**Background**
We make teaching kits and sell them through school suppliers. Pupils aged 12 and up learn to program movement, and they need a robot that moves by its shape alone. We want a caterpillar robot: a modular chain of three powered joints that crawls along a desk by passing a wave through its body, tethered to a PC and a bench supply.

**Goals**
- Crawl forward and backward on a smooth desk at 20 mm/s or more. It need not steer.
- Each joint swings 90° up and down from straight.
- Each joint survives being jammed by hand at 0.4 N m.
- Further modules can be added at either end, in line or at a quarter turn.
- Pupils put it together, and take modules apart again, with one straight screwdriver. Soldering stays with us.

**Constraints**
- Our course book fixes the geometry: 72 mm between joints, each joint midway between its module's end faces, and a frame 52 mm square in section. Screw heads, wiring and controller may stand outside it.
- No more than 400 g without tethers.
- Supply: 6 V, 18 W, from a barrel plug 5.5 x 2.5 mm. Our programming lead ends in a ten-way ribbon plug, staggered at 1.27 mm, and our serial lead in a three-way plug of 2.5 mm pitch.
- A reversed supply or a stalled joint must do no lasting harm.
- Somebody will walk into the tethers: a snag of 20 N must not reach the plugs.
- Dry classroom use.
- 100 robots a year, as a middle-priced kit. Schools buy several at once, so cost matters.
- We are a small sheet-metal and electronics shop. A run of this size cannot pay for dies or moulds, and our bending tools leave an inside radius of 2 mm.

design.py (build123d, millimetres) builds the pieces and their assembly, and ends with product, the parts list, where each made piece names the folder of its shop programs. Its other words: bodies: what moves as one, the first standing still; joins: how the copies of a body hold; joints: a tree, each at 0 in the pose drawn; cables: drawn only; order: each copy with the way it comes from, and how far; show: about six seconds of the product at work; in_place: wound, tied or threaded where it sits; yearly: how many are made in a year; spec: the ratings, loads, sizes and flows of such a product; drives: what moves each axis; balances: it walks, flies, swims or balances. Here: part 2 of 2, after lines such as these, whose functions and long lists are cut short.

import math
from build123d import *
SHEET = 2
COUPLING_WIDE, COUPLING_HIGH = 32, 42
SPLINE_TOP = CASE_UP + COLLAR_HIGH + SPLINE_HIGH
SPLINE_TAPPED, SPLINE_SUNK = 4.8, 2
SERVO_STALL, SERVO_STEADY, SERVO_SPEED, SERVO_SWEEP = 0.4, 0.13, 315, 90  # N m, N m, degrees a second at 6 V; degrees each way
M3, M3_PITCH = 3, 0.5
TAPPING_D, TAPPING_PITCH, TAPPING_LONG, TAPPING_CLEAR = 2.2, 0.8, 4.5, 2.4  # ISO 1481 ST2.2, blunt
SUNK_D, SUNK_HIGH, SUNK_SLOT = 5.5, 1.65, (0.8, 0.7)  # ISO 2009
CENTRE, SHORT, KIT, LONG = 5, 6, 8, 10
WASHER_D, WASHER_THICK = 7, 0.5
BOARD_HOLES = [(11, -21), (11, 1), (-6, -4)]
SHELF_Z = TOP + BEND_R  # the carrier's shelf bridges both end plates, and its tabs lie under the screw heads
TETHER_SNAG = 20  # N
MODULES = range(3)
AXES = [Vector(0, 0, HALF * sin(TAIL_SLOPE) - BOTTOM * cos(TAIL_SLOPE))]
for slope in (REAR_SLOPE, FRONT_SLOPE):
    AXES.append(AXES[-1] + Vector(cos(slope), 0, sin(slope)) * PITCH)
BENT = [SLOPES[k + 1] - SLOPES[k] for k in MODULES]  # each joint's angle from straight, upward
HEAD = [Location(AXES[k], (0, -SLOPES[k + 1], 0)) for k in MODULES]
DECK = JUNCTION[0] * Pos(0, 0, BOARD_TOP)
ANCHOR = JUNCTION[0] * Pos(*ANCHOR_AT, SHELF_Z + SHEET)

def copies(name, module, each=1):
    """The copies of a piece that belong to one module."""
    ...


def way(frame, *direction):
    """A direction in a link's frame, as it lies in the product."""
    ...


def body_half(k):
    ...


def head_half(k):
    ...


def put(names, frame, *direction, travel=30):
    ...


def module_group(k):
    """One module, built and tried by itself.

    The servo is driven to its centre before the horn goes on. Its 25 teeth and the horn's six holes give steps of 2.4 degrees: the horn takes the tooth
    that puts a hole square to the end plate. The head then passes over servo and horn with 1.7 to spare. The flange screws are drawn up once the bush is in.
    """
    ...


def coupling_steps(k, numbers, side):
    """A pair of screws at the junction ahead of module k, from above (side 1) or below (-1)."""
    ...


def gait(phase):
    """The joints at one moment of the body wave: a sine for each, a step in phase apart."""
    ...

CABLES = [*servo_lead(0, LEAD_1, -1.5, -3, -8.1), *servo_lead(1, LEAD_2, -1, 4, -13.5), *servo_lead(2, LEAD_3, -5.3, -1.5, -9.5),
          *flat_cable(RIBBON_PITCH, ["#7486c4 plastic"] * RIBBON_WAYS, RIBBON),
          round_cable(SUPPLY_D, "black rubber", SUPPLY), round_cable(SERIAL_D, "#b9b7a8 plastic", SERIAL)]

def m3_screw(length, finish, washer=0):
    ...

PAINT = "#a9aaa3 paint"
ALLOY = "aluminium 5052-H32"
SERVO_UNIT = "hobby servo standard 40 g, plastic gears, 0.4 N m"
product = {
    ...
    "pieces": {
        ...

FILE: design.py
        "Board carrier": {"folder": "board_carrier", "material": ALLOY, "finish": PAINT,
                          "threads": [{"male": False, "d": M3, "pitch": M3_PITCH, "from": [x, y, SHELF_Z + SHEET], "to": [x, y, SHELF_Z]} for x, y in BOARD_HOLES]},
        "Pivot bush": {"folder": "pivot_bush", "material": "brass C360", "finish": "nickel"},
        "Controller board": {"folder": "controller_board", "material": "FR4", "finish": "#1c4a2e plastic"},
        "Servo case": {"bought": SERVO_UNIT, "material": "pa6, glass-filled", "finish": "black plastic", "grams": 38.8},
        "Servo output": {"bought": SERVO_UNIT, "material": "brass", "finish": "brass", "grams": 1.2,
                         "threads": [{"male": False, "d": M3, "pitch": M3_PITCH, "from": [0, 0, SPLINE_TOP], "to": [0, 0, SPLINE_TOP - SPLINE_TAPPED]}]},
        "Servo horn": {"bought": "round servo horn 21 mm, 25 teeth", "material": "pom", "finish": "black plastic", "grams": 0.9},
        "Centre screw": m3_screw(CENTRE, "blackened steel"),
        "Horn screw": {"bought": f"ISO1481 ST{TAPPING_D}x{TAPPING_LONG} F slotted pan head tapping screw", "material": "steel", "finish": "blackened steel",
                       "threads": [{"male": True, "d": TAPPING_D, "pitch": -TAPPING_PITCH, "from": [0, 0, 0], "to": [0, 0, -TAPPING_LONG]}]},
        "Pivot screw": {"bought": f"ISO2009 M3x{SHORT} slotted countersunk screw, with locking patch", "material": "steel", "finish": "blackened steel",
                        "threads": [{"male": True, "d": M3, "pitch": M3_PITCH, "from": [0, 0, -SUNK_HIGH], "to": [0, 0, -SHORT]}]},
        "Lug screw": m3_screw(KIT, "zinc steel", WASHER_THICK),
        **{name: m3_screw(KIT, "zinc steel") for name in ("Flange screw", "Coupling screw")},
        **{name: m3_screw(LONG, "zinc steel") for name in ("Carrier screw", "Board screw")},
        "Spacer": {"bought": "round spacer M3 x 3, bore 3.2, outside 6, nylon", "material": "pa6", "finish": "natural white nylon", "grams": 0.07},
        "Power socket": {"bought": "DC barrel socket 5.5 x 2.5, for boards, 24 V 5 A", "material": "pbt", "finish": "black plastic", "grams": 1.8},
        "Power plug": {"bought": "DC barrel plug 5.5 x 2.5, angled, moulded on its lead, 24 V 5 A", "material": "pvc", "finish": "black plastic", "grams": 3},
        "Serial socket": {"bought": "JST XH header S3B-XH-A, side entry, 3 ways, 3 A", "material": "pa66", "finish": "white plastic", "grams": 0.4},
        "Serial plug": {"bought": "JST XH plug XHP-3, 3 ways, 3 A", "material": "pa66", "finish": "white plastic", "grams": 0.3},
        "Ribbon socket": {"bought": "miniature ribbon socket for boards, 10 ways staggered at 1.27 mm, 1 A", "material": "pbt", "finish": "#7f8fc8 plastic", "grams": 0.5},
        "Ribbon plug": {"bought": "miniature IDC ribbon plug, 10 ways staggered at 1.27 mm, 1 A", "material": "pbt", "finish": "#7f8fc8 plastic", "grams": 0.6},
        "Servo header": {"bought": "angled servo header, 3 pins at 2.54 mm, 3 A", "material": "pbt", "finish": "black plastic", "grams": 0.22},
        "Servo plug": {"bought": "servo lead plug 1x3, 2.54 mm pitch, 3 A", "material": "pa66", "finish": "black plastic", "grams": 0.5},
        **{f"{name} tie": {"bought": "releasable nylon cable tie, 2.5 wide, shortened before packing, 80 N", "material": "pa66", "finish": finish, "grams": 0.15}
           for name, finish in (("Lead", "natural white nylon"), ("Bundle", "natural white nylon"), ("Tether", "black plastic"))},
    },
    "bodies": {
        "rear link": head_half(0) + body_half(1),
        "tail": body_half(0),
        "front link": head_half(1) + body_half(2) + [f"Coupling screw-{n}" for n in (3, 4, 5, 6)],
        "nose": head_half(2),
    },
    "joins": [
        *[[name, "Controller board-1", "solder"] for name in ("Power socket-1", "Serial socket-1", "Ribbon socket-1", *copies("Servo header", 0, 3))],
        *[[f"{name} plug-1", f"{name} socket-1", "press"] for name in ("Power", "Serial", "Ribbon")],
        *[[f"Servo plug-{k + 1}", f"Servo header-{k + 1}", "press"] for k in MODULES],
        ["Lead tie-1", "Board carrier-1", "tie"], ["Bundle tie-1", "Servo plate-2", "tie"], ["Tether tie-1", "Board carrier-1", "tie"],
    ],
    "joints": [  # positive bends the chain upward
        {"name": f"J{k + 1}", "type": "hinge", "on": on, "moves": moves, "at": list(AXES[k]), "axis": [0, turn, 0], "range": [-SERVO_SWEEP - BENT[k], SERVO_SWEEP - BENT[k]]}
        for k, (on, moves, turn) in enumerate((("rear link", "tail", 1), ("rear link", "front link", -1), ("front link", "nose", -1)))
    ],
    "drives": [{"joint": f"J{k + 1}", "by": copies("Servo case", k) + copies("Servo output", k), "rated": SERVO_STEADY, "peak": SERVO_STALL, "speed": SERVO_SPEED, "brake": False} for k in MODULES],
    "balances": True,
    "cables": CABLES,
    "order": [
        *[module_group(k) for k in MODULES],
        {"group": "controller", "steps": [
            {"put": ["Controller board-1"]},
            put(["Power socket-1", "Serial socket-1", "Ribbon socket-1", *copies("Servo header", 0, 3)], DECK, 0, 0, 1),
            put(copies("Spacer", 0, 3), DECK, 0, 0, -1),
            put(["Board carrier-1"], DECK, 0, 0, -1),
            put(copies("Board screw", 0, 3), DECK, 0, 0, 1)]},
        {"put": ["@module 2"]},
        put(["@module 3"], HEAD[1], 1, 0, 0), *coupling_steps(1, (3, 4), -1), *coupling_steps(1, (5, 6), 1),
        put(["@module 1"], HEAD[0], -1, 0, 0), *coupling_steps(0, (1, 2), -1),
        put(["@controller"], DECK, 0, 0, 1),
        {"put": copies("Carrier screw", 0, 2), "path": [way(DECK, -21.5, 0, 0), way(DECK, 0, 0, 40)]},
        put(copies("Servo plug", 0, 3), DECK, 0, 1, 0),
        put(["Ribbon plug-1"], DECK, 0, 0, 1),
        put(["Serial plug-1", "Power plug-1"], DECK, 0, -1, 0),
        {"put": ["Lead tie-1", "Bundle tie-1", "Tether tie-1"], "in_place": "tied"},
    ],
    "show": [
        *[{"move": gait(phase), "seconds": 0.18, "steady": True} for phase in range(210, 210 + 720 + 1, 30)],
        {"move": {"J1": -BENT[0], "J2": -BENT[1], "J3": -BENT[2]}, "seconds": 0.5},
        {"move": {"J3": 75 - BENT[2]}, "seconds": 0.6},
        {"move": {"J1": 0, "J2": 0, "J3": 0}, "seconds": 0.6},
    ],
    "spec": {"grams": 320, "volts": 6, "watts": 18, "mates": [[end, f"holes {COUPLING_WIDE}x{COUPLING_HIGH}"] for end in ("Head-3", "Pivot plate-1")],
             "loads": [*[{"joint": f"J{k + 1}", "newton_metres": SERVO_STALL} for k in MODULES],
                       {"on": "Board carrier-1", "newtons": TETHER_SNAG, "way": [-1, 0, 0], "at": list(ANCHOR.position)}]},
}
